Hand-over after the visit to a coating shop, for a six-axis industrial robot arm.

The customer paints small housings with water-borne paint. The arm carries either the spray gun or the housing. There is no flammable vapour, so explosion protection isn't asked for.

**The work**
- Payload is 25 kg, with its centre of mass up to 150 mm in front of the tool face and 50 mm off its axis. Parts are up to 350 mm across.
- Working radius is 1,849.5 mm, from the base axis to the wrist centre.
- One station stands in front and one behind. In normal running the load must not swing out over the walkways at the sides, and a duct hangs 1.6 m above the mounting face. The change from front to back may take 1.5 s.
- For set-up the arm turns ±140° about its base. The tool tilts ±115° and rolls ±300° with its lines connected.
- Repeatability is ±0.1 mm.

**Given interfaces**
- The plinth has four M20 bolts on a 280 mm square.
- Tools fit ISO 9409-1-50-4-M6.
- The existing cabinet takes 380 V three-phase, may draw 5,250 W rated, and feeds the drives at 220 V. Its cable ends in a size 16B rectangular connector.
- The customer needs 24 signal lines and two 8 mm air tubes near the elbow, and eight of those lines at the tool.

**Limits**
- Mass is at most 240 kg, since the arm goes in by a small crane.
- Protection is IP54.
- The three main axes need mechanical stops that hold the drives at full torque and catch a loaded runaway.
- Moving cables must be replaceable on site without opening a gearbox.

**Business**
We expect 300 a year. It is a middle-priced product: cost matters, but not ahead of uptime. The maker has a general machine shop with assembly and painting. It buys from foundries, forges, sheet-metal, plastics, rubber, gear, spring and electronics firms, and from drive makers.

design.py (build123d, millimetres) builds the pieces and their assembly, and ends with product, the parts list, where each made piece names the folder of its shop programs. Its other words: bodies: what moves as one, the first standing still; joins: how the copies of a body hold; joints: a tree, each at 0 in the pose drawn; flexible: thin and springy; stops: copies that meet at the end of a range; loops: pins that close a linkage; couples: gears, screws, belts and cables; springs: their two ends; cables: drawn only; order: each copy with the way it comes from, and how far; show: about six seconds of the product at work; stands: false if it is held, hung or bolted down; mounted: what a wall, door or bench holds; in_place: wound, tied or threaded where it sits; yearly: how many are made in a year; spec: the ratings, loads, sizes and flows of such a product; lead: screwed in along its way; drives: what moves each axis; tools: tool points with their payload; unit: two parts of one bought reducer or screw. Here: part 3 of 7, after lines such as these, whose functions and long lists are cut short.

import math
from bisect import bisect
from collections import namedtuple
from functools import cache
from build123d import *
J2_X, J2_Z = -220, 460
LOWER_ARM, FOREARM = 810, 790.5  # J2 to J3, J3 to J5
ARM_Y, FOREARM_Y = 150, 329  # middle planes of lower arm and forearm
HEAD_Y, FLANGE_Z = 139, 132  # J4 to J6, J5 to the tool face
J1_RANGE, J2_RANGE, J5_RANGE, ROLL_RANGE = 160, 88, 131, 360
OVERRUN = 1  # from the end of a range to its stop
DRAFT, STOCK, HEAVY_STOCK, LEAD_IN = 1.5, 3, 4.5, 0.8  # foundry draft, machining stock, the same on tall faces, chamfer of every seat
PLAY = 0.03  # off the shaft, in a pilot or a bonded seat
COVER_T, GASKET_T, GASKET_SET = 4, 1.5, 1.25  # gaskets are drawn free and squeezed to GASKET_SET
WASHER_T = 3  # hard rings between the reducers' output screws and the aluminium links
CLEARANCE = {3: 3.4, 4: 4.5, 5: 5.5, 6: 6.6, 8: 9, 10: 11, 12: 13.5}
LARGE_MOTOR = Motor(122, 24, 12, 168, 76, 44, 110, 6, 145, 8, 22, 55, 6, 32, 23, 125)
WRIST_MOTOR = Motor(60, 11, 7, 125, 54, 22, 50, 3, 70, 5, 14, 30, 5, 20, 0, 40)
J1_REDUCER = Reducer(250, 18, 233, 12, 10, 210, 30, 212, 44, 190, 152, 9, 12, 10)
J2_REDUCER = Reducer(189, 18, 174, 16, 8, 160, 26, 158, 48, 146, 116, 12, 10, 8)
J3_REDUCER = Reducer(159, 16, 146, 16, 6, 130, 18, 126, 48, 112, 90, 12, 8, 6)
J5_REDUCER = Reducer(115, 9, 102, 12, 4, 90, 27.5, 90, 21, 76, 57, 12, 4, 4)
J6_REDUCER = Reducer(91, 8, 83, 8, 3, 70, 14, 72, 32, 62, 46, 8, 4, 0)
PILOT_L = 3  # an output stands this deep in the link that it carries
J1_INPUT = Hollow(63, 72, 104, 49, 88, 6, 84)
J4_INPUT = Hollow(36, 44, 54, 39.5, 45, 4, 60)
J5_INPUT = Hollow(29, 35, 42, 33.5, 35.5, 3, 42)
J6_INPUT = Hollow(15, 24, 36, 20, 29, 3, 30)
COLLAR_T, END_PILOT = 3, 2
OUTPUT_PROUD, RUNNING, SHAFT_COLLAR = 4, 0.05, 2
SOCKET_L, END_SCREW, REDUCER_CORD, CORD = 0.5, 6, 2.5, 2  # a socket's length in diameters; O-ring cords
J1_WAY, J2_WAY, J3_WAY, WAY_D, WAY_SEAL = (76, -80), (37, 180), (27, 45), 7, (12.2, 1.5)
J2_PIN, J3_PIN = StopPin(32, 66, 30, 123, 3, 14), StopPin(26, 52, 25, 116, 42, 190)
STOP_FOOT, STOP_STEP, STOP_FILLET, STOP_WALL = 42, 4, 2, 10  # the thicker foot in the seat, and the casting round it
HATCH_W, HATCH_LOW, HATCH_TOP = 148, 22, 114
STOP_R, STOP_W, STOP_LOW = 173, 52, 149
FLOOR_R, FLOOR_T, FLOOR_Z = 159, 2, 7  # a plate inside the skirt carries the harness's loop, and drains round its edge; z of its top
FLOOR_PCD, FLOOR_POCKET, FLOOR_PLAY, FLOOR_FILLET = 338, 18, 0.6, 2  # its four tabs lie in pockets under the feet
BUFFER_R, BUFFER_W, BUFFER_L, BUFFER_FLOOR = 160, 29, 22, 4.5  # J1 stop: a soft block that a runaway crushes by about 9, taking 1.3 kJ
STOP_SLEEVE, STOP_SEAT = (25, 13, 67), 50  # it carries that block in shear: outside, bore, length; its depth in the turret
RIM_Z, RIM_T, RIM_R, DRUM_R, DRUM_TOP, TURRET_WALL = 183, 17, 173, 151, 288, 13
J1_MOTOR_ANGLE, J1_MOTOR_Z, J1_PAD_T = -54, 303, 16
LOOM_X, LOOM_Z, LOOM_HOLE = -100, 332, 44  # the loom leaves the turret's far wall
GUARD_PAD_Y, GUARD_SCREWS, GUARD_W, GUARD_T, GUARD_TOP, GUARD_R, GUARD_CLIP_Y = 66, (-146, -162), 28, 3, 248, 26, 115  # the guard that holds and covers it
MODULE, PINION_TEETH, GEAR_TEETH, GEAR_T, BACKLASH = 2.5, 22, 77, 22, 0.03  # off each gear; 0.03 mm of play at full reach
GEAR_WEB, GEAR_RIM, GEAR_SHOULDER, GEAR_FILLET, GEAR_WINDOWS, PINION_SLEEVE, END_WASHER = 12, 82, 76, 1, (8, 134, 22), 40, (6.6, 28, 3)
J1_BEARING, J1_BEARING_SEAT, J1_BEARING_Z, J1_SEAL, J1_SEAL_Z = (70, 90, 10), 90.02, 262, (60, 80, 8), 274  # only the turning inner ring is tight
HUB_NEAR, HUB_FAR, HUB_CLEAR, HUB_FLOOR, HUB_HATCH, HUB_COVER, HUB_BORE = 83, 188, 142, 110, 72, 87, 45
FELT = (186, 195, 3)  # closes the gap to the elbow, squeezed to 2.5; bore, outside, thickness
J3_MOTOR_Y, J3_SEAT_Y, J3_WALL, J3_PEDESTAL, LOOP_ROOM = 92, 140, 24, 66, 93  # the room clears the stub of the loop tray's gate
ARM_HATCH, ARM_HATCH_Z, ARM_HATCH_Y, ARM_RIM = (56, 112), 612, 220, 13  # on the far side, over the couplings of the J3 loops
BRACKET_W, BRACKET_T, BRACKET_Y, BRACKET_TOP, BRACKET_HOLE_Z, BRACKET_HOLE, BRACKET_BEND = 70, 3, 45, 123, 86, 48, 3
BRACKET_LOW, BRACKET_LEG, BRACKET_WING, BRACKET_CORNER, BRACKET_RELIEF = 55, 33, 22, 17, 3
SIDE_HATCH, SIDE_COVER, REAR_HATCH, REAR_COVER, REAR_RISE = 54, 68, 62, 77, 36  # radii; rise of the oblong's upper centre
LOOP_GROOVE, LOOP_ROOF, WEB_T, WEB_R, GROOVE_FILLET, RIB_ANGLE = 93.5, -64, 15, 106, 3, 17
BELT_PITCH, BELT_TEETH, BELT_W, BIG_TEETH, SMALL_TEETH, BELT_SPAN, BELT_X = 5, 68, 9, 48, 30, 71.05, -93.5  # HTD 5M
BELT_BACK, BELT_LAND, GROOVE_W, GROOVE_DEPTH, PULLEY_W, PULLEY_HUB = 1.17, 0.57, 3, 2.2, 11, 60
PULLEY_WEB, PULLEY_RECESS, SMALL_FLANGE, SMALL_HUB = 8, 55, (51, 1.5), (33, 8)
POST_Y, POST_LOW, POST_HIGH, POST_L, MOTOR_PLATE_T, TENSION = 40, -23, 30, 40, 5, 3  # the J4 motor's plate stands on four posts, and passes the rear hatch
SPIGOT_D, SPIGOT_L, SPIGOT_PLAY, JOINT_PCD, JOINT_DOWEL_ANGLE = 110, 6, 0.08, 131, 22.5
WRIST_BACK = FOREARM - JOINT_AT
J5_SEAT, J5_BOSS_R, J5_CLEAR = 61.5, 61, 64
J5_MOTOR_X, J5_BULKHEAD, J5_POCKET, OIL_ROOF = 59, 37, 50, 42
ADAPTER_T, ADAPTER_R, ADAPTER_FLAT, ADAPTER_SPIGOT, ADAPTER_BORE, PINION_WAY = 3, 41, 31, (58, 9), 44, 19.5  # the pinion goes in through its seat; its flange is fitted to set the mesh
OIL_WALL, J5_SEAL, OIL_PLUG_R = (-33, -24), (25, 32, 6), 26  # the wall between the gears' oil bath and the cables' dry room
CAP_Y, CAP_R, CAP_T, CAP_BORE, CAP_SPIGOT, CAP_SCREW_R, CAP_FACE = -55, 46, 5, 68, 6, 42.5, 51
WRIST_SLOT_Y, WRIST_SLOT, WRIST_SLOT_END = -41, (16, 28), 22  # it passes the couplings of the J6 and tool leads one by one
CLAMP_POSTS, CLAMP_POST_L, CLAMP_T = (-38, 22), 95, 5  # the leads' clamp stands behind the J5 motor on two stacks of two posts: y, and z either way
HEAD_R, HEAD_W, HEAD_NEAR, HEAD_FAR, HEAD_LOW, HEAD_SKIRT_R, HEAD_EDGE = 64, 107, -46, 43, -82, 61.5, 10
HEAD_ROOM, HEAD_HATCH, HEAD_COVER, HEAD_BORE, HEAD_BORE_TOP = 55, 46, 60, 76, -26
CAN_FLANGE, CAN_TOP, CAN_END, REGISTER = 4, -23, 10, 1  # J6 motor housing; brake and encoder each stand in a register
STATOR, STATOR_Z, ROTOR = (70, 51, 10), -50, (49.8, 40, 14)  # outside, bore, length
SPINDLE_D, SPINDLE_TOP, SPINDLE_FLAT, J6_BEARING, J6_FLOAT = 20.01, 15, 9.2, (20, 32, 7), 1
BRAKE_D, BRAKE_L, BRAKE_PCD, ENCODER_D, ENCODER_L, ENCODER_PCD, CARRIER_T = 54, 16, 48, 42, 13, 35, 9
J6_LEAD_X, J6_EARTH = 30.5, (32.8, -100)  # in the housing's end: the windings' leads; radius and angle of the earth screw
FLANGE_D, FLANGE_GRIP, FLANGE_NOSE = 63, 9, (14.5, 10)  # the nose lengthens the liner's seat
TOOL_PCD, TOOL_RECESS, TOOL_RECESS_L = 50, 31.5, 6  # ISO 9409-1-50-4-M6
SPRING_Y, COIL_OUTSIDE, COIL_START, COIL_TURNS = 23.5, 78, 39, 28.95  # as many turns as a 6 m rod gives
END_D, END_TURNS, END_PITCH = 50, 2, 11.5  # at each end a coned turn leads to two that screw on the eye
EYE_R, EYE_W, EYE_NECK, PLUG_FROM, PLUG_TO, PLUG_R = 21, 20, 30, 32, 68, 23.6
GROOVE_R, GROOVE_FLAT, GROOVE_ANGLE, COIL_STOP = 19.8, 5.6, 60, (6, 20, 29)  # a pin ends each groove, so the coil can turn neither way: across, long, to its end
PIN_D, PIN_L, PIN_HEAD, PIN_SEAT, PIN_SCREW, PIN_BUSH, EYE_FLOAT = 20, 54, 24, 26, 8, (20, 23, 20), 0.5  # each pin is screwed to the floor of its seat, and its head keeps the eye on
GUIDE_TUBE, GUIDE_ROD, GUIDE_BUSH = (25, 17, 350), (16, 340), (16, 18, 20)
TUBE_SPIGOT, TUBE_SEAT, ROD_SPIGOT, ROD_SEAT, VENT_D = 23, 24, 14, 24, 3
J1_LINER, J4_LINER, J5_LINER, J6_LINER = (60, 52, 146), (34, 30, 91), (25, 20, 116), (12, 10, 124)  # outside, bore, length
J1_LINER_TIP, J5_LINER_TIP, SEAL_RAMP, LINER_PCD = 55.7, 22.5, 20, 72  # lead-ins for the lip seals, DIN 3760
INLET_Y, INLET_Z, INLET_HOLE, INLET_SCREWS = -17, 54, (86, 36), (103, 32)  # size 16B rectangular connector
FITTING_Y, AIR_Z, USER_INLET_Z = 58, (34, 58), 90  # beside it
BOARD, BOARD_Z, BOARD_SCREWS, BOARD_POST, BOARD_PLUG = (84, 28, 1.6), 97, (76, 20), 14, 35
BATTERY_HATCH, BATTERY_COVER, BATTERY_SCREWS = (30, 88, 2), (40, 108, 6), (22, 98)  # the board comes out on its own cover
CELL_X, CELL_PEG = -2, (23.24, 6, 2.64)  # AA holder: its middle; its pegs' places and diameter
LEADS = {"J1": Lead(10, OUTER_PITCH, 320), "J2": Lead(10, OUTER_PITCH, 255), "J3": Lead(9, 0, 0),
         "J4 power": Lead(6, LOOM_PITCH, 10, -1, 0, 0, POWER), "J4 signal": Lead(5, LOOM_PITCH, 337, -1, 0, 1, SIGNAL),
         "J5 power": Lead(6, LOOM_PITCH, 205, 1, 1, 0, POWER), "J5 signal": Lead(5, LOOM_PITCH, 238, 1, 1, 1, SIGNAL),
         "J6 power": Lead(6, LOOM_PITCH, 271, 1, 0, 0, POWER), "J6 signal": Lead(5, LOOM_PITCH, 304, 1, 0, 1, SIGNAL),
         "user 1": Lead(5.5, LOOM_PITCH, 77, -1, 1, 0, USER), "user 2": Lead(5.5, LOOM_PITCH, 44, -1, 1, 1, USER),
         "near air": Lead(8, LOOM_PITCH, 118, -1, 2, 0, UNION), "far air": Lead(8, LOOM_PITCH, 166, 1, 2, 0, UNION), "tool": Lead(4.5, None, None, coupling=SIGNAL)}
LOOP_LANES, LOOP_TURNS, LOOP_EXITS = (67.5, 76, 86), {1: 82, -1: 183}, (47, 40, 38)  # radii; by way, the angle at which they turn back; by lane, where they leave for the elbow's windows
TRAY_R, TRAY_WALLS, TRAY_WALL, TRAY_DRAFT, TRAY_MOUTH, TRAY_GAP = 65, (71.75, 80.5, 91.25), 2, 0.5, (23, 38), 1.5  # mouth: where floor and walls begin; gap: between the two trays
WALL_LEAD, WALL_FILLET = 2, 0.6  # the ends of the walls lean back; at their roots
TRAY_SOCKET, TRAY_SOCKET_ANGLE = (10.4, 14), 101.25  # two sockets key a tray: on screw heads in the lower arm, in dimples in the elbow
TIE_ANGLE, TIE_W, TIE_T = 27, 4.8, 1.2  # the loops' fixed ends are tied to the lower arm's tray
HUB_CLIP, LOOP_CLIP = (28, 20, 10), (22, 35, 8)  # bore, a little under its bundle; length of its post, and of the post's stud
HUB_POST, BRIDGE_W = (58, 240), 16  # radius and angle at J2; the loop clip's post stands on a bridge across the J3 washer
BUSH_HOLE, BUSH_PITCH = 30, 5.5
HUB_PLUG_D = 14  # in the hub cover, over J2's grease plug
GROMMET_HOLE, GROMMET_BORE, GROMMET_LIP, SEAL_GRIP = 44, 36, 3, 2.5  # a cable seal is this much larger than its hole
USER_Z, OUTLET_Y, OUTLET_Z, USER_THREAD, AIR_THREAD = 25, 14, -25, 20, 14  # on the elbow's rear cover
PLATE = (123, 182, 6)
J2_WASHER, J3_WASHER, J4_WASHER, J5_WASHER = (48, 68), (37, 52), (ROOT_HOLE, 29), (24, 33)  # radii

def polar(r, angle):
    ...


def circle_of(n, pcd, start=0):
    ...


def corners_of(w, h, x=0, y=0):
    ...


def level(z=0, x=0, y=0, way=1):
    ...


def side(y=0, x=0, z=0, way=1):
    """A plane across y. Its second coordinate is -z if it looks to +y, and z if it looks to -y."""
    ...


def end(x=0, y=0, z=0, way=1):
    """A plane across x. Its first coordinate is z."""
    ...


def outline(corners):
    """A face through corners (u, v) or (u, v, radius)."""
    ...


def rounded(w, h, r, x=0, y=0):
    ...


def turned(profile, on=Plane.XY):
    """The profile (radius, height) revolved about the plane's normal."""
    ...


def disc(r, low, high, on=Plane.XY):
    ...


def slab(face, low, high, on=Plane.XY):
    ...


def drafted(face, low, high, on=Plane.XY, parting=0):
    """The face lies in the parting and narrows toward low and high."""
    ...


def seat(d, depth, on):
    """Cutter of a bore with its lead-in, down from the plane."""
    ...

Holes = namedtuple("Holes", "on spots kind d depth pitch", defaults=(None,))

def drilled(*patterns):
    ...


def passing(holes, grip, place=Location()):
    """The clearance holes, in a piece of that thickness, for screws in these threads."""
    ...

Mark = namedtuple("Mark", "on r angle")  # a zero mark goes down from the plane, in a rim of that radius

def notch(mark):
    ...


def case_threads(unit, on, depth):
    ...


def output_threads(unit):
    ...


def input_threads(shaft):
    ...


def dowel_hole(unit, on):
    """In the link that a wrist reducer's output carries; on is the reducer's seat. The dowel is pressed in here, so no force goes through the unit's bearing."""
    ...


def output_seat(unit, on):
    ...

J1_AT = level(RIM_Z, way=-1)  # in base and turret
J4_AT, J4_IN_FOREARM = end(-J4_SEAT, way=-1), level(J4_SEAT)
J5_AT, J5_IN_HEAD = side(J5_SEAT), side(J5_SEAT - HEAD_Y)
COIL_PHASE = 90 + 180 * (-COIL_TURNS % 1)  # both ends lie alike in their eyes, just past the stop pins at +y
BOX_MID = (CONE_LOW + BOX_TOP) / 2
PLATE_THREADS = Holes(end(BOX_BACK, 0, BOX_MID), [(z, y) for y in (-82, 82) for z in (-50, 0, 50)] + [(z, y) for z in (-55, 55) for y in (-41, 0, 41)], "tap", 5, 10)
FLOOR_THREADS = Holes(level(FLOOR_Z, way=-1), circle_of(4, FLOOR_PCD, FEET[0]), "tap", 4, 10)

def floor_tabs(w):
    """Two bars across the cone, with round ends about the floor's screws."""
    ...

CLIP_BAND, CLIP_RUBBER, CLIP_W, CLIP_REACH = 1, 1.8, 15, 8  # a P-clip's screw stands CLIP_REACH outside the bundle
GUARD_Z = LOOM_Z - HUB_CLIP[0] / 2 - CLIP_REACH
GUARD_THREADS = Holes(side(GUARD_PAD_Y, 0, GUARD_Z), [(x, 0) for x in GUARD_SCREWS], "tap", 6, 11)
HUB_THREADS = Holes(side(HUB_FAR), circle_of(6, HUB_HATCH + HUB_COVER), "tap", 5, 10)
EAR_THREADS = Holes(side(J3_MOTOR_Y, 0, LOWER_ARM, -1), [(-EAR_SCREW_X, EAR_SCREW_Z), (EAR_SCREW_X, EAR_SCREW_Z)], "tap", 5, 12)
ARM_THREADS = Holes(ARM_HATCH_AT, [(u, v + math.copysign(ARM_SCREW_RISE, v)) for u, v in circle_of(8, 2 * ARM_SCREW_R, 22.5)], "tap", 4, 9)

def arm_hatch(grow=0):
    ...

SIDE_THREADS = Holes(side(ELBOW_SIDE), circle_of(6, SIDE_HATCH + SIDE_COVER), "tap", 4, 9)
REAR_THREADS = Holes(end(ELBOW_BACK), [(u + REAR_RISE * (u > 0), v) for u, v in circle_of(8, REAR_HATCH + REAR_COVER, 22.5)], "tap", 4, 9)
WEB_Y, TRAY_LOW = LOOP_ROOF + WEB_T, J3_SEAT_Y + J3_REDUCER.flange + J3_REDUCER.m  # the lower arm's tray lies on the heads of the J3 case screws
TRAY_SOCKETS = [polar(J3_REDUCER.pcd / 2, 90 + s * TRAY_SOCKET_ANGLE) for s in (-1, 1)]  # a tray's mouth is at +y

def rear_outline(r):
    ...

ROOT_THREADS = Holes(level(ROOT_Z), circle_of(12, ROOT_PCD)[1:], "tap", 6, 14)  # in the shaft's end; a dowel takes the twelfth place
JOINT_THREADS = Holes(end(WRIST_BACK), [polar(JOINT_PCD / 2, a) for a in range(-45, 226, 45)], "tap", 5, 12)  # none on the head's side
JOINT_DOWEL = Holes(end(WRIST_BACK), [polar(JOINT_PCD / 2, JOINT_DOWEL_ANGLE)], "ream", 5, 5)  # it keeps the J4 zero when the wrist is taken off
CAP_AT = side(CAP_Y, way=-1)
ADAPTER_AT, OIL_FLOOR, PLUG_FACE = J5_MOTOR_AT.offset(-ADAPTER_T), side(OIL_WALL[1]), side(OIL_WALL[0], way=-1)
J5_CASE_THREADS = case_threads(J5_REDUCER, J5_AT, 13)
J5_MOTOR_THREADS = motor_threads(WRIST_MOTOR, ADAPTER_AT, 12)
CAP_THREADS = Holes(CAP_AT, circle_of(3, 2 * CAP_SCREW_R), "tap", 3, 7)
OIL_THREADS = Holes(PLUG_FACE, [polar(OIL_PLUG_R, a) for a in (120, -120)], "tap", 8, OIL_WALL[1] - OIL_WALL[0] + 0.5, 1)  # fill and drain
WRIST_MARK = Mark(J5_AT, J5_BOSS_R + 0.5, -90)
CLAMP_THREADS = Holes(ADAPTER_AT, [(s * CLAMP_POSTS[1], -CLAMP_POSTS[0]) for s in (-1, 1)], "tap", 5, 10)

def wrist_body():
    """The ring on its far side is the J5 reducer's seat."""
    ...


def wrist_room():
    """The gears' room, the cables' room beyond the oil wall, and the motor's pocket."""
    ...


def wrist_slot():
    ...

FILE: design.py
def make_wrist_housing():
    tail, r = WRIST_BACK + SPIGOT_L, (SPIGOT_D - SPIGOT_PLAY) / 2
    with BuildPart() as wrist:
        add(wrist_body())
        add(wrist_room(), mode=Mode.SUBTRACT)
        add(turned([(0, tail), (r - LEAD_IN, tail), (r, tail - LEAD_IN), (r, WRIST_BACK), (80, WRIST_BACK), (80, 90), (0, 90)], end()), mode=Mode.SUBTRACT)
        add([disc(J5_POCKET, 0, 30, ADAPTER_AT), seat(ADAPTER_SPIGOT[0], ADAPTER_AT.origin.X - PINION_WAY, ADAPTER_AT)], mode=Mode.SUBTRACT)
        add(slab(wrist_slot(), WRIST_SLOT_END, J5_MOTOR_X, end()), mode=Mode.SUBTRACT)
        add([disc(J5_CLEAR, 0, 15, J5_AT), seat(J5_REDUCER.body, J5_REDUCER.depth + 1, J5_AT)], mode=Mode.SUBTRACT)
        add([disc(OIL_PLUG_R + 6, 0, STOCK + 1, OIL_FLOOR), seat(J5_SEAL[1], J5_SEAL[2], OIL_FLOOR), disc(J5_SEAL[0] / 2 + 1, -12, 0, OIL_FLOOR)], mode=Mode.SUBTRACT)
        add([disc(CAP_FACE, 0, 20, CAP_AT), seat(CAP_BORE, OIL_WALL[0] - CAP_Y, CAP_AT)], mode=Mode.SUBTRACT)
        add([*drilled(JOINT_THREADS, JOINT_DOWEL, J5_CASE_THREADS, J5_MOTOR_THREADS, CAP_THREADS, OIL_THREADS, CLAMP_THREADS), notch(WRIST_MARK)], mode=Mode.SUBTRACT)
    return wrist.part


def clamp_outline():
    r, (y, z) = BUSH_HOLE / 2 + 6, CLAMP_POSTS
    return pierced(outline([(-r, -r, r - 3), (r, -r, r - 3), (z + 7, 6 - y, 6), (-z - 7, 6 - y, 6)]), CLAMP_THREADS, round_face(BUSH_HOLE / 2))


def make_clamp_plate():
    return sheet(clamp_outline(), CLAMP_T)


# ================================================================ J5 motor adapter: z = 0 lies under the motor's flange
ADAPTER_HOLES = Holes(level(), J5_MOTOR_THREADS.spots, "drill", CLEARANCE[WRIST_MOTOR.m], ADAPTER_T + 1)
ADAPTER_GROOVE_Z, PILOT_SEAL = -ADAPTER_T - ADAPTER_SPIGOT[1] / 2 - 0.5, (2.5, 1.5)  # the recess for the ring round the motor's pilot: wide, deep


def adapter_profile():
    spigot, low, pilot, floor = (ADAPTER_SPIGOT[0] - PLAY) / 2, -ADAPTER_T - ADAPTER_SPIGOT[1], WRIST_MOTOR.pilot / 2, -WRIST_MOTOR.pilot_l - 0.5
    return ([(spigot - LEAD_IN, low), (spigot, low + LEAD_IN), *groove(spigot, ADAPTER_GROOVE_Z, CORD), (spigot, -ADAPTER_T), (ADAPTER_R, -ADAPTER_T), (ADAPTER_R, 0)],
            [(ADAPTER_BORE / 2, low), (ADAPTER_BORE / 2, floor), (pilot, floor), (pilot, -PILOT_SEAL[1]), (pilot + PILOT_SEAL[0], -PILOT_SEAL[1]), (pilot + PILOT_SEAL[0], 0)])


def make_j5_motor_adapter():
    with BuildPart() as adapter:
        add(blank(*adapter_profile()))
        split(bisect_by=side(ADAPTER_FLAT), keep=Keep.BOTTOM)  # the cables pass here
        add(drilled(ADAPTER_HOLES), mode=Mode.SUBTRACT)
    return adapter.part


# ================================================================ wrist head
J5_FACE_Y = J5_SEAT + J5_REDUCER.out_z - HEAD_Y
SKIRT_START, SKIRT_BORE = J5_SEAT + 1 - HEAD_Y, J5_REDUCER.od / 2 + 0.7
J5_OUTPUT_HOLES = passing(output_threads(J5_REDUCER), HEAD_NEAR - J5_FACE_Y, J5_IN_HEAD.location)
J5_DOWEL = dowel_hole(J5_REDUCER, J5_IN_HEAD)
J6_CASE_THREADS = case_threads(J6_REDUCER, level(HEAD_LOW, way=-1), 9)
HEAD_THREADS = Holes(side(HEAD_FAR), circle_of(6, HEAD_HATCH + HEAD_COVER), "tap", 4, 9)
HEAD_MARKS = [Mark(side(SKIRT_START, way=-1), J5_BOSS_R + 0.5, 90), Mark(J6_CASE_THREADS.on, HEAD_W / 2, 180)]


@cache
def head_body():
    parting, low = HEAD_FAR - 3, HEAD_LOW - STOCK - 1
    with BuildSketch() as plan:
        Circle(HEAD_R)
        with Locations((0, -low / 2)):
            Rectangle(HEAD_W + 2, -low)
        fillet([v for v in plan.vertices() if 0 < v.Y < 60], 25)
    with BuildPart() as head:
        add(drafted(plan.face(), HEAD_NEAR, HEAD_FAR + STOCK, side(), parting))
        fillet(head.faces().sort_by(Axis.Y)[0].edges().sort_by(Axis.Z)[1:], HEAD_EDGE)
        add(turned([(0, SKIRT_START - STOCK), (HEAD_SKIRT_R - 0.7, SKIRT_START - STOCK), (HEAD_SKIRT_R, HEAD_NEAR + HEAD_EDGE), (0, HEAD_NEAR + HEAD_EDGE)], side()))
        add(drafted(rounded(64, 30, 8, 0, 58), HEAD_NEAR - 3, HEAD_NEAR + 1, side(), HEAD_NEAR + 1))  # label pad
    return head.part


@cache
def head_room():
    floor, hole = HEAD_NEAR + STOCK, BUSH_HOLE / 2 - STOCK
    with BuildPart() as room:
        add(turned([(0, SKIRT_START - 35), (SKIRT_BORE - STOCK - 1, SKIRT_START - 35), (SKIRT_BORE - STOCK, J5_FACE_Y - PILOT_L - STOCK), (hole, J5_FACE_Y - PILOT_L - STOCK), (hole, floor),
                    (HEAD_ROOM, floor, 6), (HEAD_ROOM + 1, HEAD_FAR - 13, 5), (HEAD_HATCH, HEAD_FAR - 13), (HEAD_HATCH, HEAD_FAR - 3), (HEAD_HATCH - 1.2, HEAD_FAR + 40), (0, HEAD_FAR + 40)], side()))
        add(slab(rounded(200, 60, 1, 0, 62), floor - 1, HEAD_FAR - 13, side()) - slab(rounded(HEAD_W - 16, 100, 1, 0, 62), -60, 60, side()), mode=Mode.SUBTRACT)
        add(disc(HEAD_BORE / 2 - STOCK, HEAD_LOW - 40, HEAD_BORE_TOP))
    return room.part


def make_wrist_head():
    with BuildPart() as head:
        add(head_body())
        add(head_room(), mode=Mode.SUBTRACT)
        for plane in (side(HEAD_FAR), side(SKIRT_START, way=-1), level(HEAD_LOW, way=-1)):
            split(bisect_by=plane, keep=Keep.BOTTOM)
        add([seat(2 * SKIRT_BORE, J5_FACE_Y - PILOT_L - SKIRT_START, side(SKIRT_START, way=-1)), output_seat(J5_REDUCER, J5_IN_HEAD)], mode=Mode.SUBTRACT)
        add([disc(35, HEAD_NEAR, HEAD_NEAR + 6, side()), disc(BUSH_HOLE / 2, J5_FACE_Y, HEAD_NEAR, side()), seat(HEAD_BORE, HEAD_BORE_TOP - HEAD_LOW, J6_CASE_THREADS.on)], mode=Mode.SUBTRACT)
        add([*drilled(J5_OUTPUT_HOLES, J5_DOWEL, J6_CASE_THREADS, HEAD_THREADS), *map(notch, HEAD_MARKS)], mode=Mode.SUBTRACT)
    return head.part


# ================================================================ J1 stop: z = 0 lies on the turret's rim, and z points down
BUFFER_HOLE = Holes(level(BUFFER_L), [(0, 0)], "drill", CLEARANCE[12], BUFFER_FLOOR + 1)


def buffer_outline():
    """Each end lies flat on the base's block when they meet."""
    slant = math.radians(180 - J1_RANGE - OVERRUN)
    half = [(x, (BUFFER_R + x) * math.tan(slant) - (STOP_W + 1) / 2 / math.cos(slant)) for x in (-BUFFER_W / 2, BUFFER_W / 2)]
    return outline([(x, y, 1) for x, y in half] + [(x, -y, 1) for x, y in half[::-1]])


def make_buffer():
    with BuildPart() as block:
        extrude(buffer_outline(), BUFFER_L, dir=(0, 0, 1))
        add([seat(STOP_SLEEVE[0], BUFFER_L - BUFFER_FLOOR, level(way=-1)), *drilled(BUFFER_HOLE)], mode=Mode.SUBTRACT)
    return block.part


def sleeve_profile():
    outer, inner, length = (STOP_SLEEVE[0] - PLAY) / 2, STOP_SLEEVE[1] / 2, STOP_SLEEVE[2]
    return [(outer - LEAD_IN, 0), (outer, LEAD_IN), (outer, length - LEAD_IN), (outer - LEAD_IN, length)], [(inner, 0), (inner, length)]


def make_stop_sleeve():
    return blank(*sleeve_profile())


# ================================================================ stop pins of J2 and J3: z = 0 lies in the mouth of the seat
def stop_pin_profile(pin):
    r, foot = pin.d / 2, pin.d / 2 + STOP_STEP - PLAY / 2
    return [(foot - LEAD_IN, -STOP_FOOT), (foot, LEAD_IN - STOP_FOOT), (foot, 0), (r, 0, STOP_FILLET), (r, pin.free - 1.5), (r - 1.5, pin.free)]


def make_j2_stop_pin():
    return blank(stop_pin_profile(J2_PIN))


def make_j3_stop_pin():
    return blank(stop_pin_profile(J3_PIN))


# ================================================================ J1 spur stage
# The flanks are ground after hardening, a step that the routes leave out
GEAR_Z = RIM_Z + J1_INPUT.end_z - END_PILOT
PINION_LOW, PINION_HIGH = GEAR_Z - 2 - J1_MOTOR_Z, GEAR_Z + GEAR_T + 2 - J1_MOTOR_Z  # from the motor's flange
PINION_FLOOR, PINION_TOP = -LARGE_MOTOR.shaft_l - 2, -LARGE_MOTOR.pilot_l - SHAFT_COLLAR
GEAR_HOLES = passing(input_threads(J1_INPUT), GEAR_WEB, J1_AT.location)
GEAR_LIGHTENING = Holes(level(GEAR_Z + END_PILOT + GEAR_WEB), circle_of(*GEAR_WINDOWS[:2]), "drill", GEAR_WINDOWS[2], GEAR_WEB + END_PILOT + 1)
MESH_TURN = (J1_MOTOR_ANGLE + ((J1_MOTOR_ANGLE + 90) * PINION_TEETH / 360 - 0.5) * 360 / GEAR_TEETH) % (360 / GEAR_TEETH)  # brings a gap to the pinion's tooth
KEY_DEPTH = {5: 2.3, 6: 2.8}  # DIN 6885, in the hub


def flank_angle(teeth, module, r, backlash):
    """Half a tooth's angle at that radius; pressure angle 20 degrees."""
    pitch, rake = module * teeth / 2, math.radians(20)
    here = math.acos(min(1, pitch * math.cos(rake) / r))
    return math.degrees((math.pi * module / 2 - backlash) / (2 * pitch) + math.tan(rake) - rake - math.tan(here) + here)


def tooth_gaps(teeth):
    """The gaps between a spur gear's teeth; a tooth lies on +x."""
    pitch, step = MODULE * teeth / 2, 360 / teeth
    root, tip, foot = pitch - 1.25 * MODULE, pitch + MODULE + 0.5, pitch - 1.05 * MODULE
    radii = [foot + (tip - foot) * k / 5 for k in range(6)]
    with BuildSketch() as gap:
        with BuildLine():
            flanks = [Spline(*[polar(r, step / 2 + s * (step / 2 - flank_angle(teeth, MODULE, r, BACKLASH))) for r in radii]) for s in (-1, 1)]
            ThreePointArc(flanks[0] @ 0, polar(root, step / 2), flanks[1] @ 0)
            Line(flanks[0] @ 1, flanks[1] @ 1)
        make_face()
    with BuildSketch() as gaps:
        with PolarLocations(0, teeth):
            add(gap.sketch)
    return gaps.sketch


def keyway(motor, low, high):
    reach = motor.shaft / 2 + KEY_DEPTH[motor.key]
    return slab(Pos(reach / 2, 0) * Face.make_rect(reach, motor.key), low, high)


def pinion_profile():
    tip, sleeve, bore, recess = MODULE * (PINION_TEETH / 2 + 1), PINION_SLEEVE / 2, (LARGE_MOTOR.shaft + PLAY) / 2, END_WASHER[1] / 2 + 1
    return ([(tip - 1, PINION_LOW), (tip, PINION_LOW + 1), (tip, PINION_HIGH - 1), (tip - 1, PINION_HIGH), (sleeve, PINION_HIGH), (sleeve, PINION_TOP - LEAD_IN), (sleeve - LEAD_IN, PINION_TOP)],
            [(recess, PINION_LOW), (recess, PINION_FLOOR), (bore, PINION_FLOOR), (bore, PINION_TOP - LEAD_IN), (bore + LEAD_IN, PINION_TOP)])


def blank(outside, bore=None):
    """A turned piece from its outside and its bore, both listed with z rising."""
    with BuildPart() as piece:
        with BuildSketch(Plane.XZ):
            add(outline([*outside, *(bore or [(0, outside[0][1]), (0, outside[-1][1])])[::-1]]))
        revolve(axis=Axis.Z)
    return piece.part


def make_j1_pinion():
    with BuildPart() as pinion:
        add(blank(*pinion_profile()))
        add(keyway(LARGE_MOTOR, PINION_LOW, PINION_TOP), mode=Mode.SUBTRACT)
        with BuildSketch(level(PINION_LOW)):
            add(tooth_gaps(PINION_TEETH))
        extrude(amount=PINION_HIGH - PINION_LOW, mode=Mode.SUBTRACT)
    return pinion.part


def centre_gear_profile():
    tip, top, web = MODULE * (GEAR_TEETH / 2 + 1), GEAR_Z + GEAR_T, GEAR_Z + END_PILOT + GEAR_WEB
    hub, end_z, pilot = (J1_BEARING[0] + 0.02) / 2, J1_BEARING_Z + J1_BEARING[2] - 0.5, J1_INPUT.end_d / 2
    return ([(tip - 1, GEAR_Z), (tip, GEAR_Z + 1), (tip, top - 1), (tip - 1, top), (GEAR_RIM, top), (GEAR_RIM, web, GEAR_FILLET), (GEAR_SHOULDER / 2, web, GEAR_FILLET),
             (GEAR_SHOULDER / 2, J1_BEARING_Z), (hub, J1_BEARING_Z), (hub, end_z - LEAD_IN), (hub - LEAD_IN, end_z)],
            [(pilot + 0.5, GEAR_Z), (pilot, GEAR_Z + 0.5), (pilot, GEAR_Z + END_PILOT), (J1_INPUT.bore / 2, GEAR_Z + END_PILOT), (J1_INPUT.bore / 2, end_z)])


def make_centre_gear():
    with BuildPart() as gear:
        add(blank(*centre_gear_profile()))
        add(drilled(GEAR_HOLES, GEAR_LIGHTENING), mode=Mode.SUBTRACT)
        with BuildSketch(level(GEAR_Z)):
            add(tooth_gaps(GEAR_TEETH))
        extrude(amount=GEAR_T, mode=Mode.SUBTRACT)
    return gear.part


# ================================================================ cable liners: the collar lies in a reducer's output
LINER_GROOVE_Z = COLLAR_T + 4.5  # J1's liner is a wall of the grease chamber, and has an O-ring here; J5's is one of the oil bath, and is bonded
LINER_THREADS = Holes(level(J1_REDUCER.out_z - COLLAR_T), circle_of(4, LINER_PCD, 45), "tap", 4, 8)  # in the J1 carrier
LINER_HOLES = Holes(level(way=-1), LINER_THREADS.spots, "drill", CLEARANCE[LINER_THREADS.d], COLLAR_T + 0.5)


def liner_profile(liner, collar, tip=0, sealed=False, sunk=0):
    """tip: the diameter at which the lead-in for a lip seal ends; sunk: how far the collar stays under the output's face."""
    outer, inner, length, rim = (liner[0] - PLAY) / 2, liner[1] / 2, liner[2], collar / 2 - 0.1
    nose, ramp = (tip / 2, (outer - tip / 2) / math.tan(math.radians(SEAL_RAMP))) if tip else (outer - LEAD_IN, LEAD_IN)
    seal = groove(outer, LINER_GROOVE_Z, CORD) if sealed else []
    return ([(rim, sunk), (rim, COLLAR_T - 0.5), (rim - 0.5, COLLAR_T), (outer, COLLAR_T), *seal, (outer, length - ramp), (nose, length)],
            [(inner + 1.5, sunk), (inner, 1.5 + sunk), (inner, length - 0.5), (inner + 0.5, length)])


def j1_liner_profile():
    return liner_profile(J1_LINER, J1_INPUT.collar, J1_LINER_TIP, sealed=True)


def j5_liner_profile():
    return liner_profile(J5_LINER, J5_INPUT.collar, J5_LINER_TIP, sunk=0.1)


def make_j1_liner():
    with BuildPart() as liner:
        add(blank(*j1_liner_profile()))
        add(drilled(LINER_HOLES), mode=Mode.SUBTRACT)
    return liner.part


def make_j4_liner():
    return blank(*liner_profile(J4_LINER, J4_INPUT.collar))


def make_j5_liner():
    return blank(*j5_liner_profile())


def make_j6_liner():
    with BuildPart() as tube:
        with BuildSketch():
            Circle(J6_LINER[0] / 2)
            Circle(J6_LINER[1] / 2, mode=Mode.SUBTRACT)
        extrude(amount=J6_LINER[2])
    return tube.part


# ================================================================ J4 belt stage
PULLEY_AT = J4_AT.offset(-J4_INPUT.end_z).reverse()  # on the input's end, looking back
PULLEY_MID = BELT_X - PULLEY_AT.origin.X
PULLEY_HOLES = Holes(level(PULLEY_WEB), circle_of(6, J4_INPUT.pcd), "drill", CLEARANCE[J4_INPUT.m], PULLEY_WEB + 1)
POSTS = corners_of(POST_HIGH - POST_LOW, 2 * POST_Y, (POST_HIGH + POST_LOW) / 2)
J4_MOTOR_THREADS = Holes(level(MOTOR_PLATE_T, BELT_SPAN), circle_of(4, WRIST_MOTOR.pcd, 45), "tap", WRIST_MOTOR.m, MOTOR_PLATE_T + 0.5)


def pitch_radius(teeth):
    return teeth * BELT_PITCH / (2 * math.pi)


def belt_grooves(teeth):
    """A groove lies on +x."""
    floor = pitch_radius(teeth) - BELT_LAND - GROOVE_DEPTH
    with BuildSketch() as grooves:
        with PolarLocations(floor + GROOVE_W, teeth):
            SlotOverall(2 * GROOVE_W, GROOVE_W)
    return grooves.sketch


def pulley_profile():
    rim, low, high, pilot = pitch_radius(BIG_TEETH) - BELT_LAND, PULLEY_MID - PULLEY_W / 2, PULLEY_MID + PULLEY_W / 2, J4_INPUT.end_d / 2
    return ([(PULLEY_HUB / 2, -END_PILOT), (PULLEY_HUB / 2, low), (rim, low), (rim, high)],
            [(pilot + 0.5, -END_PILOT), (pilot, 0.5 - END_PILOT), (pilot, 0), (J4_INPUT.bore / 2, 0), (J4_INPUT.bore / 2, PULLEY_WEB), (PULLEY_RECESS / 2, PULLEY_WEB), (PULLEY_RECESS / 2, high)])


def make_j4_pulley():
    with BuildPart() as pulley:
        add(blank(*pulley_profile()))
        add(drilled(PULLEY_HOLES), mode=Mode.SUBTRACT)
        with BuildSketch(level(PULLEY_MID)):
            add(belt_grooves(BIG_TEETH))
        extrude(amount=PULLEY_W / 2, both=True, mode=Mode.SUBTRACT)
    return pulley.part


def motor_plate_outline():
    """The slots let the plate slide toward +x to tension the belt."""
    wide, top, half = POST_Y + 6, BELT_SPAN + WRIST_MOTOR.frame / 2, WRIST_MOTOR.frame / 2 + 1
    right = [(POST_LOW - 10, wide, 7), (POST_HIGH + 14, wide, 10), (BELT_SPAN - 8, half, 20), (top, half, 6)]
    with BuildSketch() as plate:
        add(outline(right + [(u, -v, r) for u, v, r in right[::-1]]))
        Circle(BUSH_HOLE / 2, mode=Mode.SUBTRACT)
        with Locations(*POSTS):
            SlotOverall(CLEARANCE[5] + 2 * TENSION, CLEARANCE[5], mode=Mode.SUBTRACT)
    return plate.face()


def make_j4_motor_plate():
    with BuildPart() as plate:
        extrude(motor_plate_outline(), MOTOR_PLATE_T, dir=(0, 0, 1))
        add([seat(WRIST_MOTOR.pilot, MOTOR_PLATE_T + 1, J4_MOTOR_THREADS.on), *drilled(J4_MOTOR_THREADS)], mode=Mode.SUBTRACT)
    return plate.part


# ================================================================ wrist cover
CAP_GROOVE_Z, CAP_GRIP, CAP_NOTCH = -CAP_SPIGOT / 2, 2, 6.5
CAP_HOLES = Holes(level(CAP_T), CAP_THREADS.spots, "drill", CLEARANCE[3], CAP_T + 1)


def groove(r, z, cord):
    """Corners of an O-ring's groove in a spigot, with z rising; it squeezes the cord by a fifth."""
    floor, half = r - 0.8 * cord, 0.65 * cord
    return [(r, z - half), (floor, z - half), (floor, z + half), (r, z + half)]


def wrist_cover_profile():
    spigot = (CAP_BORE - 2 * PLAY) / 2
    return [(spigot - LEAD_IN, -CAP_SPIGOT), (spigot, LEAD_IN - CAP_SPIGOT), *groove(spigot, CAP_GROOVE_Z, CORD), (spigot, 0), (CAP_R, 0), (CAP_R, CAP_T - 1), (CAP_R - 1, CAP_T)]


def make_wrist_cover():
    with BuildPart() as cover:
        add(blank(wrist_cover_profile()))
        with BuildSketch(level(CAP_GRIP)):
            with PolarLocations(CAP_SCREW_R + CAP_NOTCH / 2, len(CAP_HOLES.spots)):
                SlotCenterToCenter(CAP_NOTCH, CAP_NOTCH)
        extrude(amount=CAP_T, mode=Mode.SUBTRACT)
        add(drilled(CAP_HOLES), mode=Mode.SUBTRACT)
    return cover.part


# ================================================================ J6 cartridge, in the head's frame
J6_SEAT = HEAD_LOW - CAN_FLANGE
BRAKE_Z = CAN_TOP - REGISTER
J6_BEARING_Z, ROTOR_Z, SPINDLE_Z = BRAKE_Z - J6_FLOAT - J6_BEARING[2], STATOR_Z - (ROTOR[2] - STATOR[2]) / 2, J6_SEAT + J6_INPUT.end_z
ROTOR_TOP, CARRIER_Z = ROTOR_Z + ROTOR[2], BRAKE_Z + BRAKE_L - REGISTER
ENCODER_Z = CARRIER_Z + CARRIER_T - REGISTER
ENCODER_TOP = ENCODER_Z + ENCODER_L
CLIP_GROOVE = (19, 1.3)  # DIN 471, 20 x 1.2
CAN_HOLES = Holes(level(HEAD_LOW), circle_of(J6_REDUCER.n, J6_REDUCER.pcd, 180 / J6_REDUCER.n), "drill", CLEARANCE[J6_REDUCER.m], CAN_FLANGE + 1)
LEAD_HOLE = Holes(level(CAN_TOP), [(J6_LEAD_X, 0)], "drill", 6, CAN_END + 1)
J6_EARTH_THREAD = Holes(level(CAN_TOP), [polar(*J6_EARTH)], "tap", 4, 6.5)
BRAKE_THREADS = Holes(level(BRAKE_Z), circle_of(3, BRAKE_PCD, 60), "tap", 3, CAN_END - REGISTER + 0.5)
BRAKE_HOLES = Holes(level(CARRIER_T), BRAKE_THREADS.spots, "drill", CLEARANCE[BRAKE_THREADS.d], CARRIER_T + 0.5)
ENCODER_THREADS = Holes(level(CARRIER_T - REGISTER), circle_of(2, ENCODER_PCD, 90), "tap", 3, CARRIER_T - 2 * REGISTER + 0.5)
SPINDLE_HOLES = Holes(level(ROTOR_TOP), circle_of(6, J6_INPUT.pcd), "drill", CLEARANCE[J6_INPUT.m], ROTOR_TOP - SPINDLE_Z + 1)


def can_profile():
    """The reducer locates the rotor along its axis, so the bearing's outer ring floats in a plain bore."""
    rim, can, bore, race, brake = J6_REDUCER.od / 2, (HEAD_BORE - PLAY) / 2, J6_REDUCER.body / 2, J6_BEARING[1] / 2 + 0.01, BRAKE_D / 2
    return ([(rim, J6_SEAT), (rim, HEAD_LOW), (can, HEAD_LOW), (can, CAN_TOP - LEAD_IN), (can - LEAD_IN, CAN_TOP)],
            [(bore + 0.5, J6_SEAT), (bore, J6_SEAT + 0.5), (bore, STATOR_Z + STATOR[2]), (bore - 1.5, STATOR_Z + STATOR[2]), (bore - 1.5, CAN_TOP - CAN_END), (race, CAN_TOP - CAN_END),
             (race, BRAKE_Z - 0.5), (race + 0.5, BRAKE_Z), (brake, BRAKE_Z), (brake, CAN_TOP - 0.3), (brake + 0.3, CAN_TOP)])


def make_j6_motor_housing():
    with BuildPart() as can:
        add(blank(*can_profile()))
        add(drilled(CAN_HOLES, LEAD_HOLE, BRAKE_THREADS, J6_EARTH_THREAD), mode=Mode.SUBTRACT)
    return can.part


def spindle_profile():
    hub, shaft, low, pilot = (ROTOR[1] - 2 * PLAY) / 2, SPINDLE_D / 2, SPINDLE_Z - END_PILOT, J6_INPUT.end_d / 2
    floor, lip = CLIP_GROOVE[0] / 2, ENCODER_TOP + CLIP_GROOVE[1]
    return ([(hub + 2, low), (hub + 2, ROTOR_Z), (hub, ROTOR_Z), (hub, ROTOR_TOP - 0.5), (hub - 0.5, ROTOR_TOP), (shaft + 1.5, ROTOR_TOP), (shaft + 1.5, J6_BEARING_Z), (shaft, J6_BEARING_Z),
             (shaft, ENCODER_TOP), (floor, ENCODER_TOP), (floor, lip), (shaft, lip), (shaft, SPINDLE_TOP - 0.5), (shaft - 0.5, SPINDLE_TOP)],
            [(pilot + 0.5, low), (pilot, low + 0.5), (pilot, SPINDLE_Z), (J6_INPUT.bore / 2, SPINDLE_Z), (J6_INPUT.bore / 2, SPINDLE_TOP)])


def make_j6_rotor_shaft():
    with BuildPart() as shaft:
        add(blank(*spindle_profile()))
        add(drilled(SPINDLE_HOLES), mode=Mode.SUBTRACT)
        with BuildSketch(level(BRAKE_Z - J6_FLOAT)):
            with Locations((SPINDLE_FLAT + SPINDLE_D / 2, 0)):
                Rectangle(SPINDLE_D, SPINDLE_D)  # the flat drives the hubs of brake and encoder
        extrude(amount=SPINDLE_TOP - BRAKE_Z + J6_FLOAT, mode=Mode.SUBTRACT)
    return shaft.part


def encoder_plate_profile():
    """A register for the brake below, and one for the encoder above."""
    rim, brake, encoder, bore, top = BRAKE_D / 2 + 2, BRAKE_D / 2, ENCODER_D / 2, SPINDLE_D / 2 + 2, CARRIER_T - REGISTER
    return ([(rim, 0), (rim, CARRIER_T)],
            [(brake + 0.3, 0), (brake, 0.3), (brake, REGISTER), (bore, REGISTER), (bore, top), (encoder, top), (encoder, CARRIER_T - 0.3), (encoder + 0.3, CARRIER_T)])


def sheet(face, thickness, *patterns):
    with BuildPart() as plate:
        extrude(face, thickness, dir=(0, 0, 1))
        if patterns:
            add(drilled(*patterns), mode=Mode.SUBTRACT)
    return plate.part


def make_j6_encoder_plate():
    with BuildPart() as plate:
        add(blank(*encoder_plate_profile()))
        add(drilled(BRAKE_HOLES, ENCODER_THREADS), mode=Mode.SUBTRACT)
    return plate.part


# ================================================================ tool flange: ISO 9409-1-50-4-M6; z = 0 lies on the J6 output
FLANGE_T = FLANGE_Z + J6_SEAT - J6_REDUCER.out_z
FLANGE_HOLES = Holes(level(FLANGE_T), output_threads(J6_REDUCER).spots, "drill", CLEARANCE[J6_REDUCER.out_m], FLANGE_T + 1)
FLANGE_COUNTERBORES = FLANGE_HOLES._replace(d=8, depth=FLANGE_T - FLANGE_GRIP)
TOOL_THREADS = Holes(level(FLANGE_T), circle_of(4, TOOL_PCD, 45), "tap", 6, 9)
TOOL_DOWEL = Holes(level(FLANGE_T), [(TOOL_PCD / 2, 0)], "ream", 6, 7)
FLANGE_MARK = Mark(level(FLANGE_T), FLANGE_D / 2, 180)


def flange_profile():
    rim, spigot, recess, bore = FLANGE_D / 2, (J6_INPUT.collar - PLAY) / 2, TOOL_RECESS / 2, J6_LINER[0] / 2 + PLAY
    nose, low, floor = FLANGE_NOSE[0] / 2, -FLANGE_NOSE[1], 0.5 - COLLAR_T
    return ([(nose, low), (nose, floor), (spigot - 0.5, floor), (spigot, floor + 0.5), (spigot, 0), (rim, 0), (rim, FLANGE_T - LEAD_IN), (rim - LEAD_IN, FLANGE_T)],
            [(bore + 0.4, low), (bore, low + 0.4), (bore, FLANGE_T - TOOL_RECESS_L), (recess, FLANGE_T - TOOL_RECESS_L), (recess, FLANGE_T - 0.5), (recess + 0.5, FLANGE_T)])


def make_tool_flange():
    with BuildPart() as flange:
        add(blank(*flange_profile()))
        add([*drilled(FLANGE_HOLES, FLANGE_COUNTERBORES, TOOL_THREADS, TOOL_DOWEL), notch(FLANGE_MARK)], mode=Mode.SUBTRACT)
    return flange.part


# ================================================================ covers and gaskets
INLET_AT, BOARD_AT = (INLET_Z - BOX_MID, -INLET_Y), (BOARD_Z - BOX_MID, -INLET_Y)  # on the connector plate
INLET_THREADS = Holes(level(COVER_T), corners_of(*INLET_SCREWS[::-1], *INLET_AT), "tap", 4, COVER_T + 0.5)
AIR_INLETS = Holes(level(COVER_T), [(z - BOX_MID, -FITTING_Y) for z in AIR_Z], "tap", AIR_THREAD, COVER_T + 0.5, 1)
BATTERY_THREADS = INLET_THREADS._replace(spots=corners_of(*BATTERY_SCREWS, *BOARD_AT))
BOARD_SEATS = Holes(level(COVER_T), corners_of(*BOARD_SCREWS[::-1], *BOARD_AT), "drill", 4.2, COVER_T + 0.5)
AIR_OUTLETS = AIR_INLETS._replace(spots=[(OUTLET_Z, y) for y in (-OUTLET_Y, OUTLET_Y)])
USER_OUTLET = Holes(level(COVER_T), [(USER_Z, 0)], "tap", USER_THREAD, COVER_T + 0.5, 1)
USER_INLET = USER_OUTLET._replace(spots=[(USER_INLET_Z - BOX_MID, -FITTING_Y)])


def round_face(r, x=0, y=0):
    return Face(Wire.make_circle(r, level(0, x, y)))


def pierced(rim, screws, *openings):
    with BuildSketch() as cover:
        add(rim)
        with Locations(*screws.spots):
            Circle(CLEARANCE[screws.d] / 2, mode=Mode.SUBTRACT)
        for opening in openings:
            add(opening, mode=Mode.SUBTRACT)
    return cover.face()

def cover_outlines():
    """Each cover's flat, and its gasket's."""
    inlet, window = rounded(*INLET_HOLE[::-1], 2, *INLET_AT), rounded(*BATTERY_HATCH, *BOARD_AT)
    covers = {
        "connector": (rounded(*PLATE), PLATE_THREADS, [inlet, window], rounded(HATCH_TOP - HATCH_LOW + 2, HATCH_W, 10, (HATCH_TOP + HATCH_LOW) / 2 - BOX_MID)),
        "battery": (rounded(*BATTERY_COVER, *BOARD_AT), BATTERY_THREADS, [], window),
        "hub": (round_face(HUB_COVER), HUB_THREADS, [round_face(GROMMET_HOLE / 2), round_face(HUB_PLUG_D / 2, *polar(*J2_WAY))], round_face(HUB_HATCH)),
        "side": (round_face(SIDE_COVER), SIDE_THREADS, [], round_face(SIDE_HATCH)),
        "arm": (arm_hatch(ARM_RIM), ARM_THREADS, [], arm_hatch()),
        "rear": (rear_outline(REAR_COVER), REAR_THREADS, [], rear_outline(REAR_HATCH)),
        "head": (round_face(HEAD_COVER), HEAD_THREADS, [], round_face(HEAD_HATCH)),
    }
    return {name: (pierced(rim, screws, *openings), pierced(rim, screws, hatch)) for name, (rim, screws, openings, hatch) in covers.items()}


FLATS = cover_outlines()


def make_connector_plate():
    return sheet(FLATS["connector"][0], COVER_T, INLET_THREADS, BATTERY_THREADS, AIR_INLETS, USER_INLET)


def make_battery_cover():
    return sheet(FLATS["battery"][0], COVER_T, BOARD_SEATS)


def make_hub_cover():
    return sheet(FLATS["hub"][0], COVER_T)


def make_arm_cover():
    return sheet(FLATS["arm"][0], COVER_T)


def make_elbow_side_cover():
    return sheet(FLATS["side"][0], COVER_T)


def make_elbow_rear_cover():
    return sheet(FLATS["rear"][0], COVER_T, AIR_OUTLETS, USER_OUTLET)


def make_head_cover():
    return sheet(FLATS["head"][0], COVER_T)


def make_connector_gasket():
    return sheet(FLATS["connector"][1], GASKET_T)


def make_battery_gasket():
    return sheet(FLATS["battery"][1], GASKET_T)


def make_hub_gasket():
    return sheet(FLATS["hub"][1], GASKET_T)


def make_arm_gasket():
    return sheet(FLATS["arm"][1], GASKET_T)


def make_elbow_side_gasket():
    return sheet(FLATS["side"][1], GASKET_T)


def make_elbow_rear_gasket():
    return sheet(FLATS["rear"][1], GASKET_T)


def make_head_gasket():
    return sheet(FLATS["head"][1], GASKET_T)


def floor_outline():
    with BuildSketch() as plate:
        Circle(FLOOR_R)
        add(floor_tabs(FLOOR_POCKET - FLOOR_PLAY))
        fillet([v for v in plate.vertices() if abs(v.Y) > 1 and math.hypot(v.X, v.Y) < FLOOR_R + 1], FLOOR_FILLET)
    return pierced(plate.face(), FLOOR_THREADS)


def make_base_floor():
    return sheet(floor_outline(), FLOOR_T)


def felt_outline():
    with BuildSketch() as felt:
        Circle(FELT[1] / 2)
        Circle(FELT[0] / 2, mode=Mode.SUBTRACT)
    return felt.face()


def make_j3_felt():
    return sheet(felt_outline(), FELT[2])


def make_battery_board():
    with BuildPart() as board:
        with BuildSketch():
            Rectangle(*BOARD[:2])
            with GridLocations(*BOARD_SCREWS, 2, 2):
                Circle(1.6, mode=Mode.SUBTRACT)
            with Locations(*[(CELL_X + s * CELL_PEG[0], -s * CELL_PEG[1]) for s in (-1, 1)]):
                Circle(CELL_PEG[2] / 2, mode=Mode.SUBTRACT)
        extrude(amount=BOARD[2])
    return board.part


# ================================================================ washer rings under the reducers' output screws
BRIDGE_THREADS = Holes(level(WASHER_T), [(0, LOOP_CLIP[0] / 2 + CLIP_REACH)], "tap", 5, WASHER_T + 0.5)


def washer_outline(screws, radii, *openings):
    return pierced(round_face(radii[1]), screws, *(openings or [round_face(radii[0])]))


def bridged_openings():
    """J3's ring has a bridge that carries the post of a cable clip."""
    with BuildSketch() as opening:
        Circle(J3_WASHER[0])
        Rectangle(BRIDGE_W, 2 * J3_WASHER[1], mode=Mode.SUBTRACT)
        fillet([v for v in opening.vertices() if abs(v.X) < BRIDGE_W], 3)
    return opening.faces()


WASHERS = {"J2": washer_outline(output_threads(J2_REDUCER), J2_WASHER, round_face(J2_WASHER[0]), round_face(CLEARANCE[5] / 2, *polar(*HUB_POST))),
           "J3": washer_outline(output_threads(J3_REDUCER), J3_WASHER, *bridged_openings()), "J4": washer_outline(ROOT_THREADS, J4_WASHER),
           "J5": washer_outline(output_threads(J5_REDUCER), J5_WASHER)}


def make_j2_washer_ring():
    return sheet(WASHERS["J2"], WASHER_T)


def make_j3_washer_ring():
    return sheet(WASHERS["J3"], WASHER_T, BRIDGE_THREADS)


def make_j4_washer_ring():
    return sheet(WASHERS["J4"], WASHER_T)


def make_j5_washer_ring():
    return sheet(WASHERS["J5"], WASHER_T)


# ================================================================ loom guard, in the turret's frame
def clip_height(d):
    return d / 2 + CLIP_RUBBER + CLIP_BAND


GUARD_X = LOOM_X - clip_height(HUB_CLIP[0])  # the leg's outer face; its bends have a radius of one thickness
GUARD_EDGE, GUARD_TOE = GUARD_X - 2 * GUARD_T, GUARD_SCREWS[1] - 8
GUARD_CLIP_THREAD = Holes(end(GUARD_X, GUARD_CLIP_Y, GUARD_Z), [(0, 0)], "tap", 5, GUARD_T + 0.5)


def guard_top():
    """In x and z. It covers the loom as far as the J2 axis, and keeps it out of the folding wrist's way."""
    low, length = GUARD_Z - GUARD_W / 2, math.hypot(J2_X - LOOM_X, J2_Z - LOOM_Z)
    with BuildSketch() as top:
        with Locations(((J2_X + LOOM_X) / 2, (J2_Z + LOOM_Z) / 2)):
            SlotCenterToCenter(length, 2 * GUARD_R, rotation=math.degrees(math.atan2(J2_Z - LOOM_Z, J2_X - LOOM_X)))
        add(outline([(GUARD_EDGE - 14, low, 6), (GUARD_EDGE, low), (GUARD_EDGE, LOOM_Z + 40), (GUARD_EDGE - 34, LOOM_Z + 40)]))
        split(bisect_by=end(GUARD_EDGE), keep=Keep.BOTTOM)
    return top.face()


def make_loom_guard():
    t, foot, inner = GUARD_T, GUARD_PAD_Y, GUARD_X - GUARD_T
    with BuildPart() as guard:
        with BuildSketch(level(GUARD_Z)):
            add(outline([(GUARD_TOE, foot), (GUARD_X, foot, 2 * t), (GUARD_X, GUARD_TOP, 2 * t), (GUARD_EDGE - 1, GUARD_TOP), (GUARD_EDGE - 1, GUARD_TOP - t), (inner, GUARD_TOP - t, t),
                         (inner, foot + t, t), (GUARD_TOE, foot + t)]))
        extrude(amount=GUARD_W / 2, both=True)
        add(slab(guard_top(), 0, t, side(GUARD_TOP, way=-1)))
        add(drilled(passing(GUARD_THREADS, t), GUARD_CLIP_THREAD), mode=Mode.SUBTRACT)
    return guard.part


# ================================================================ loop trays: one is bedded in sealant in the lower arm, one in the elbow; the mouth is at +y
TIE_PLANES = [Plane.XZ.rotated((0, 0, 90 + s * TIE_ANGLE)) for s in (-1, 1)]
LOOP_LOW, LOOP_HIGH = TRAY_LOW + TRAY_WALL, FOREARM_Y + LOOP_ROOF - TRAY_WALL  # the two floors
TRAY_H = (LOOP_HIGH - LOOP_LOW - TRAY_GAP) / 2 + TRAY_WALL


def tie_loop(grow=0):
    """What a cable tie goes round: the tray's floor and the five lines on it."""
    inner, outer, high = LOOP_LANES[0] - LEADS["J4 power"].d / 2, LOOP_LANES[-1] + LEADS["far air"].d / 2, TRAY_WALL + LEADS["J4 power"].d + LEADS["J4 signal"].d
    return rounded(outer - inner + 2 * grow, high + 2 * grow, 0.5 + grow, (inner + outer) / 2, high / 2)


def make_loop_tray():
    outer, root, lean = TRAY_WALLS[-1] + TRAY_WALL / 2, TRAY_WALL / 2, math.tan(math.radians(TRAY_DRAFT))
    tip, (bore, boss), deep = root - (TRAY_H - TRAY_WALL) * lean, [d / 2 for d in TRAY_SOCKET], J3_REDUCER.m
    with BuildPart() as tray:
        with BuildSketch(Plane.XZ.rotated((0, 0, 90 + TRAY_MOUTH[0]))):
            add(outline([(TRAY_R, 0), (outer, 0, TRAY_WALL - 0.2), (outer, TRAY_WALL), (TRAY_R, TRAY_WALL)]))
        revolve(axis=Axis.Z, revolution_arc=360 - 2 * TRAY_MOUTH[0])
        with BuildSketch(Plane.XZ.rotated((0, 0, 90 + TRAY_MOUTH[1]))):
            for r in TRAY_WALLS:
                feet = [[(r + s * tip, TRAY_H), (r + s * root, TRAY_WALL, WALL_FILLET), (r + s * TRAY_WALL, TRAY_WALL), (r + s * TRAY_WALL, TRAY_WALL - 0.1)] for s in (-1, 1)]
                add(outline(feet[0][::-1] + (feet[1] if r + root < outer else [(r + tip, TRAY_H), (outer, TRAY_WALL), (outer, TRAY_WALL - 0.1)])))
        revolve(axis=Axis.Z, revolution_arc=360 - 2 * TRAY_MOUTH[1])
        lead_in = slab(outline([(0, TRAY_WALL), (-WALL_LEAD, TRAY_H + 1), (1, TRAY_H + 1)]), -outer - 1, -TRAY_R, Plane.XZ).rotate(Axis.Z, TRAY_MOUTH[1])
        add([lead_in, lead_in.mirror(Plane.YZ)], mode=Mode.SUBTRACT)
        add([turned([(bore, 0), (bore + 0.1, -deep), (boss - 0.1, -deep), (boss, 0)], level(0, *spot)) for spot in TRAY_SOCKETS])
        add([slab(rounded(6, 3 * TRAY_WALL, 0.1, tie_loop().bounding_box().max.X + 2.8), -TIE_W / 2 - 0.3, TIE_W / 2 + 0.3, on) for on in TIE_PLANES], mode=Mode.SUBTRACT)
    return tray.part


# ================================================================ hose bracket, about the J3 axis
BRACKET_OUT = BRACKET_BEND + BRACKET_T
WING_FROM, WING_TO = BRACKET_Y + BRACKET_OUT + 1 + BRACKET_RELIEF, J3_MOTOR_Y - BRACKET_OUT - 1 - BRACKET_RELIEF


def channel(left, right, left_low, right_low):
    """The section of a strip whose two ends are bent down."""
    t, top = BRACKET_T, BRACKET_TOP
    return outline([(left, left_low), (left, top, BRACKET_OUT), (right, top, BRACKET_OUT), (right, right_low), (right - t, right_low), (right - t, top - t, BRACKET_BEND),
                    (left + t, top - t, BRACKET_BEND), (left + t, left_low)])


def make_hose_bracket():
    half, wing = BRACKET_W / 2, BRACKET_TOP - BRACKET_WING
    with BuildPart() as bracket:
        with BuildSketch(Plane.YZ):
            add(channel(BRACKET_Y, J3_MOTOR_Y, BRACKET_LOW, BRACKET_TOP - BRACKET_LEG))
        extrude(amount=half, both=True)
        chamfer(bracket.edges().filter_by(Axis.Y).group_by(Axis.Z)[0], BRACKET_CORNER)
        with Locations(*[(s * half, (WING_FROM + WING_TO) / 2, BRACKET_TOP) for s in (-1, 1)]):
            Box(2 * (BRACKET_OUT + 1), WING_TO - WING_FROM + 2 * BRACKET_RELIEF, 3 * BRACKET_T, mode=Mode.SUBTRACT)
        add(slab(channel(-half, half, wing, wing), -WING_TO, -WING_FROM, Plane.XZ))
        add(disc(BRACKET_HOLE / 2, -1, BRACKET_T + 1, side(BRACKET_Y, 0, BRACKET_HOLE_Z)), mode=Mode.SUBTRACT)
        add(drilled(passing(EAR_THREADS, BRACKET_T, Pos(0, 0, -LOWER_ARM))), mode=Mode.SUBTRACT)
    return bracket.part


# ================================================================ balancer: each eye has its pin at the origin and the spring toward +z
EYE_BORE = Holes(side(EYE_W / 2), [(0, 0)], "ream", PIN_BUSH[1], EYE_W + 1)
COIL_STOP_HOLE = Holes(side(PLUG_R, 0, COIL_START - END_PITCH * (COIL_PHASE - 90) / 360), [(0, 0)], "ream", COIL_STOP[0], PLUG_R + COIL_STOP[1] - COIL_STOP[2])
VENT = Holes(end(GUIDE_TUBE[0] / 2, 0, TUBE_SEAT + 10), [(0, 0)], "drill", VENT_D, (GUIDE_TUBE[0] - GUIDE_TUBE[1]) / 2 + 1)  # lets the rod pump no air
PIN_NECK, PIN_GRIP = PIN_SEAT + EYE_W + 2 * EYE_FLOAT, PIN_L - PIN_SCREW - 0.5
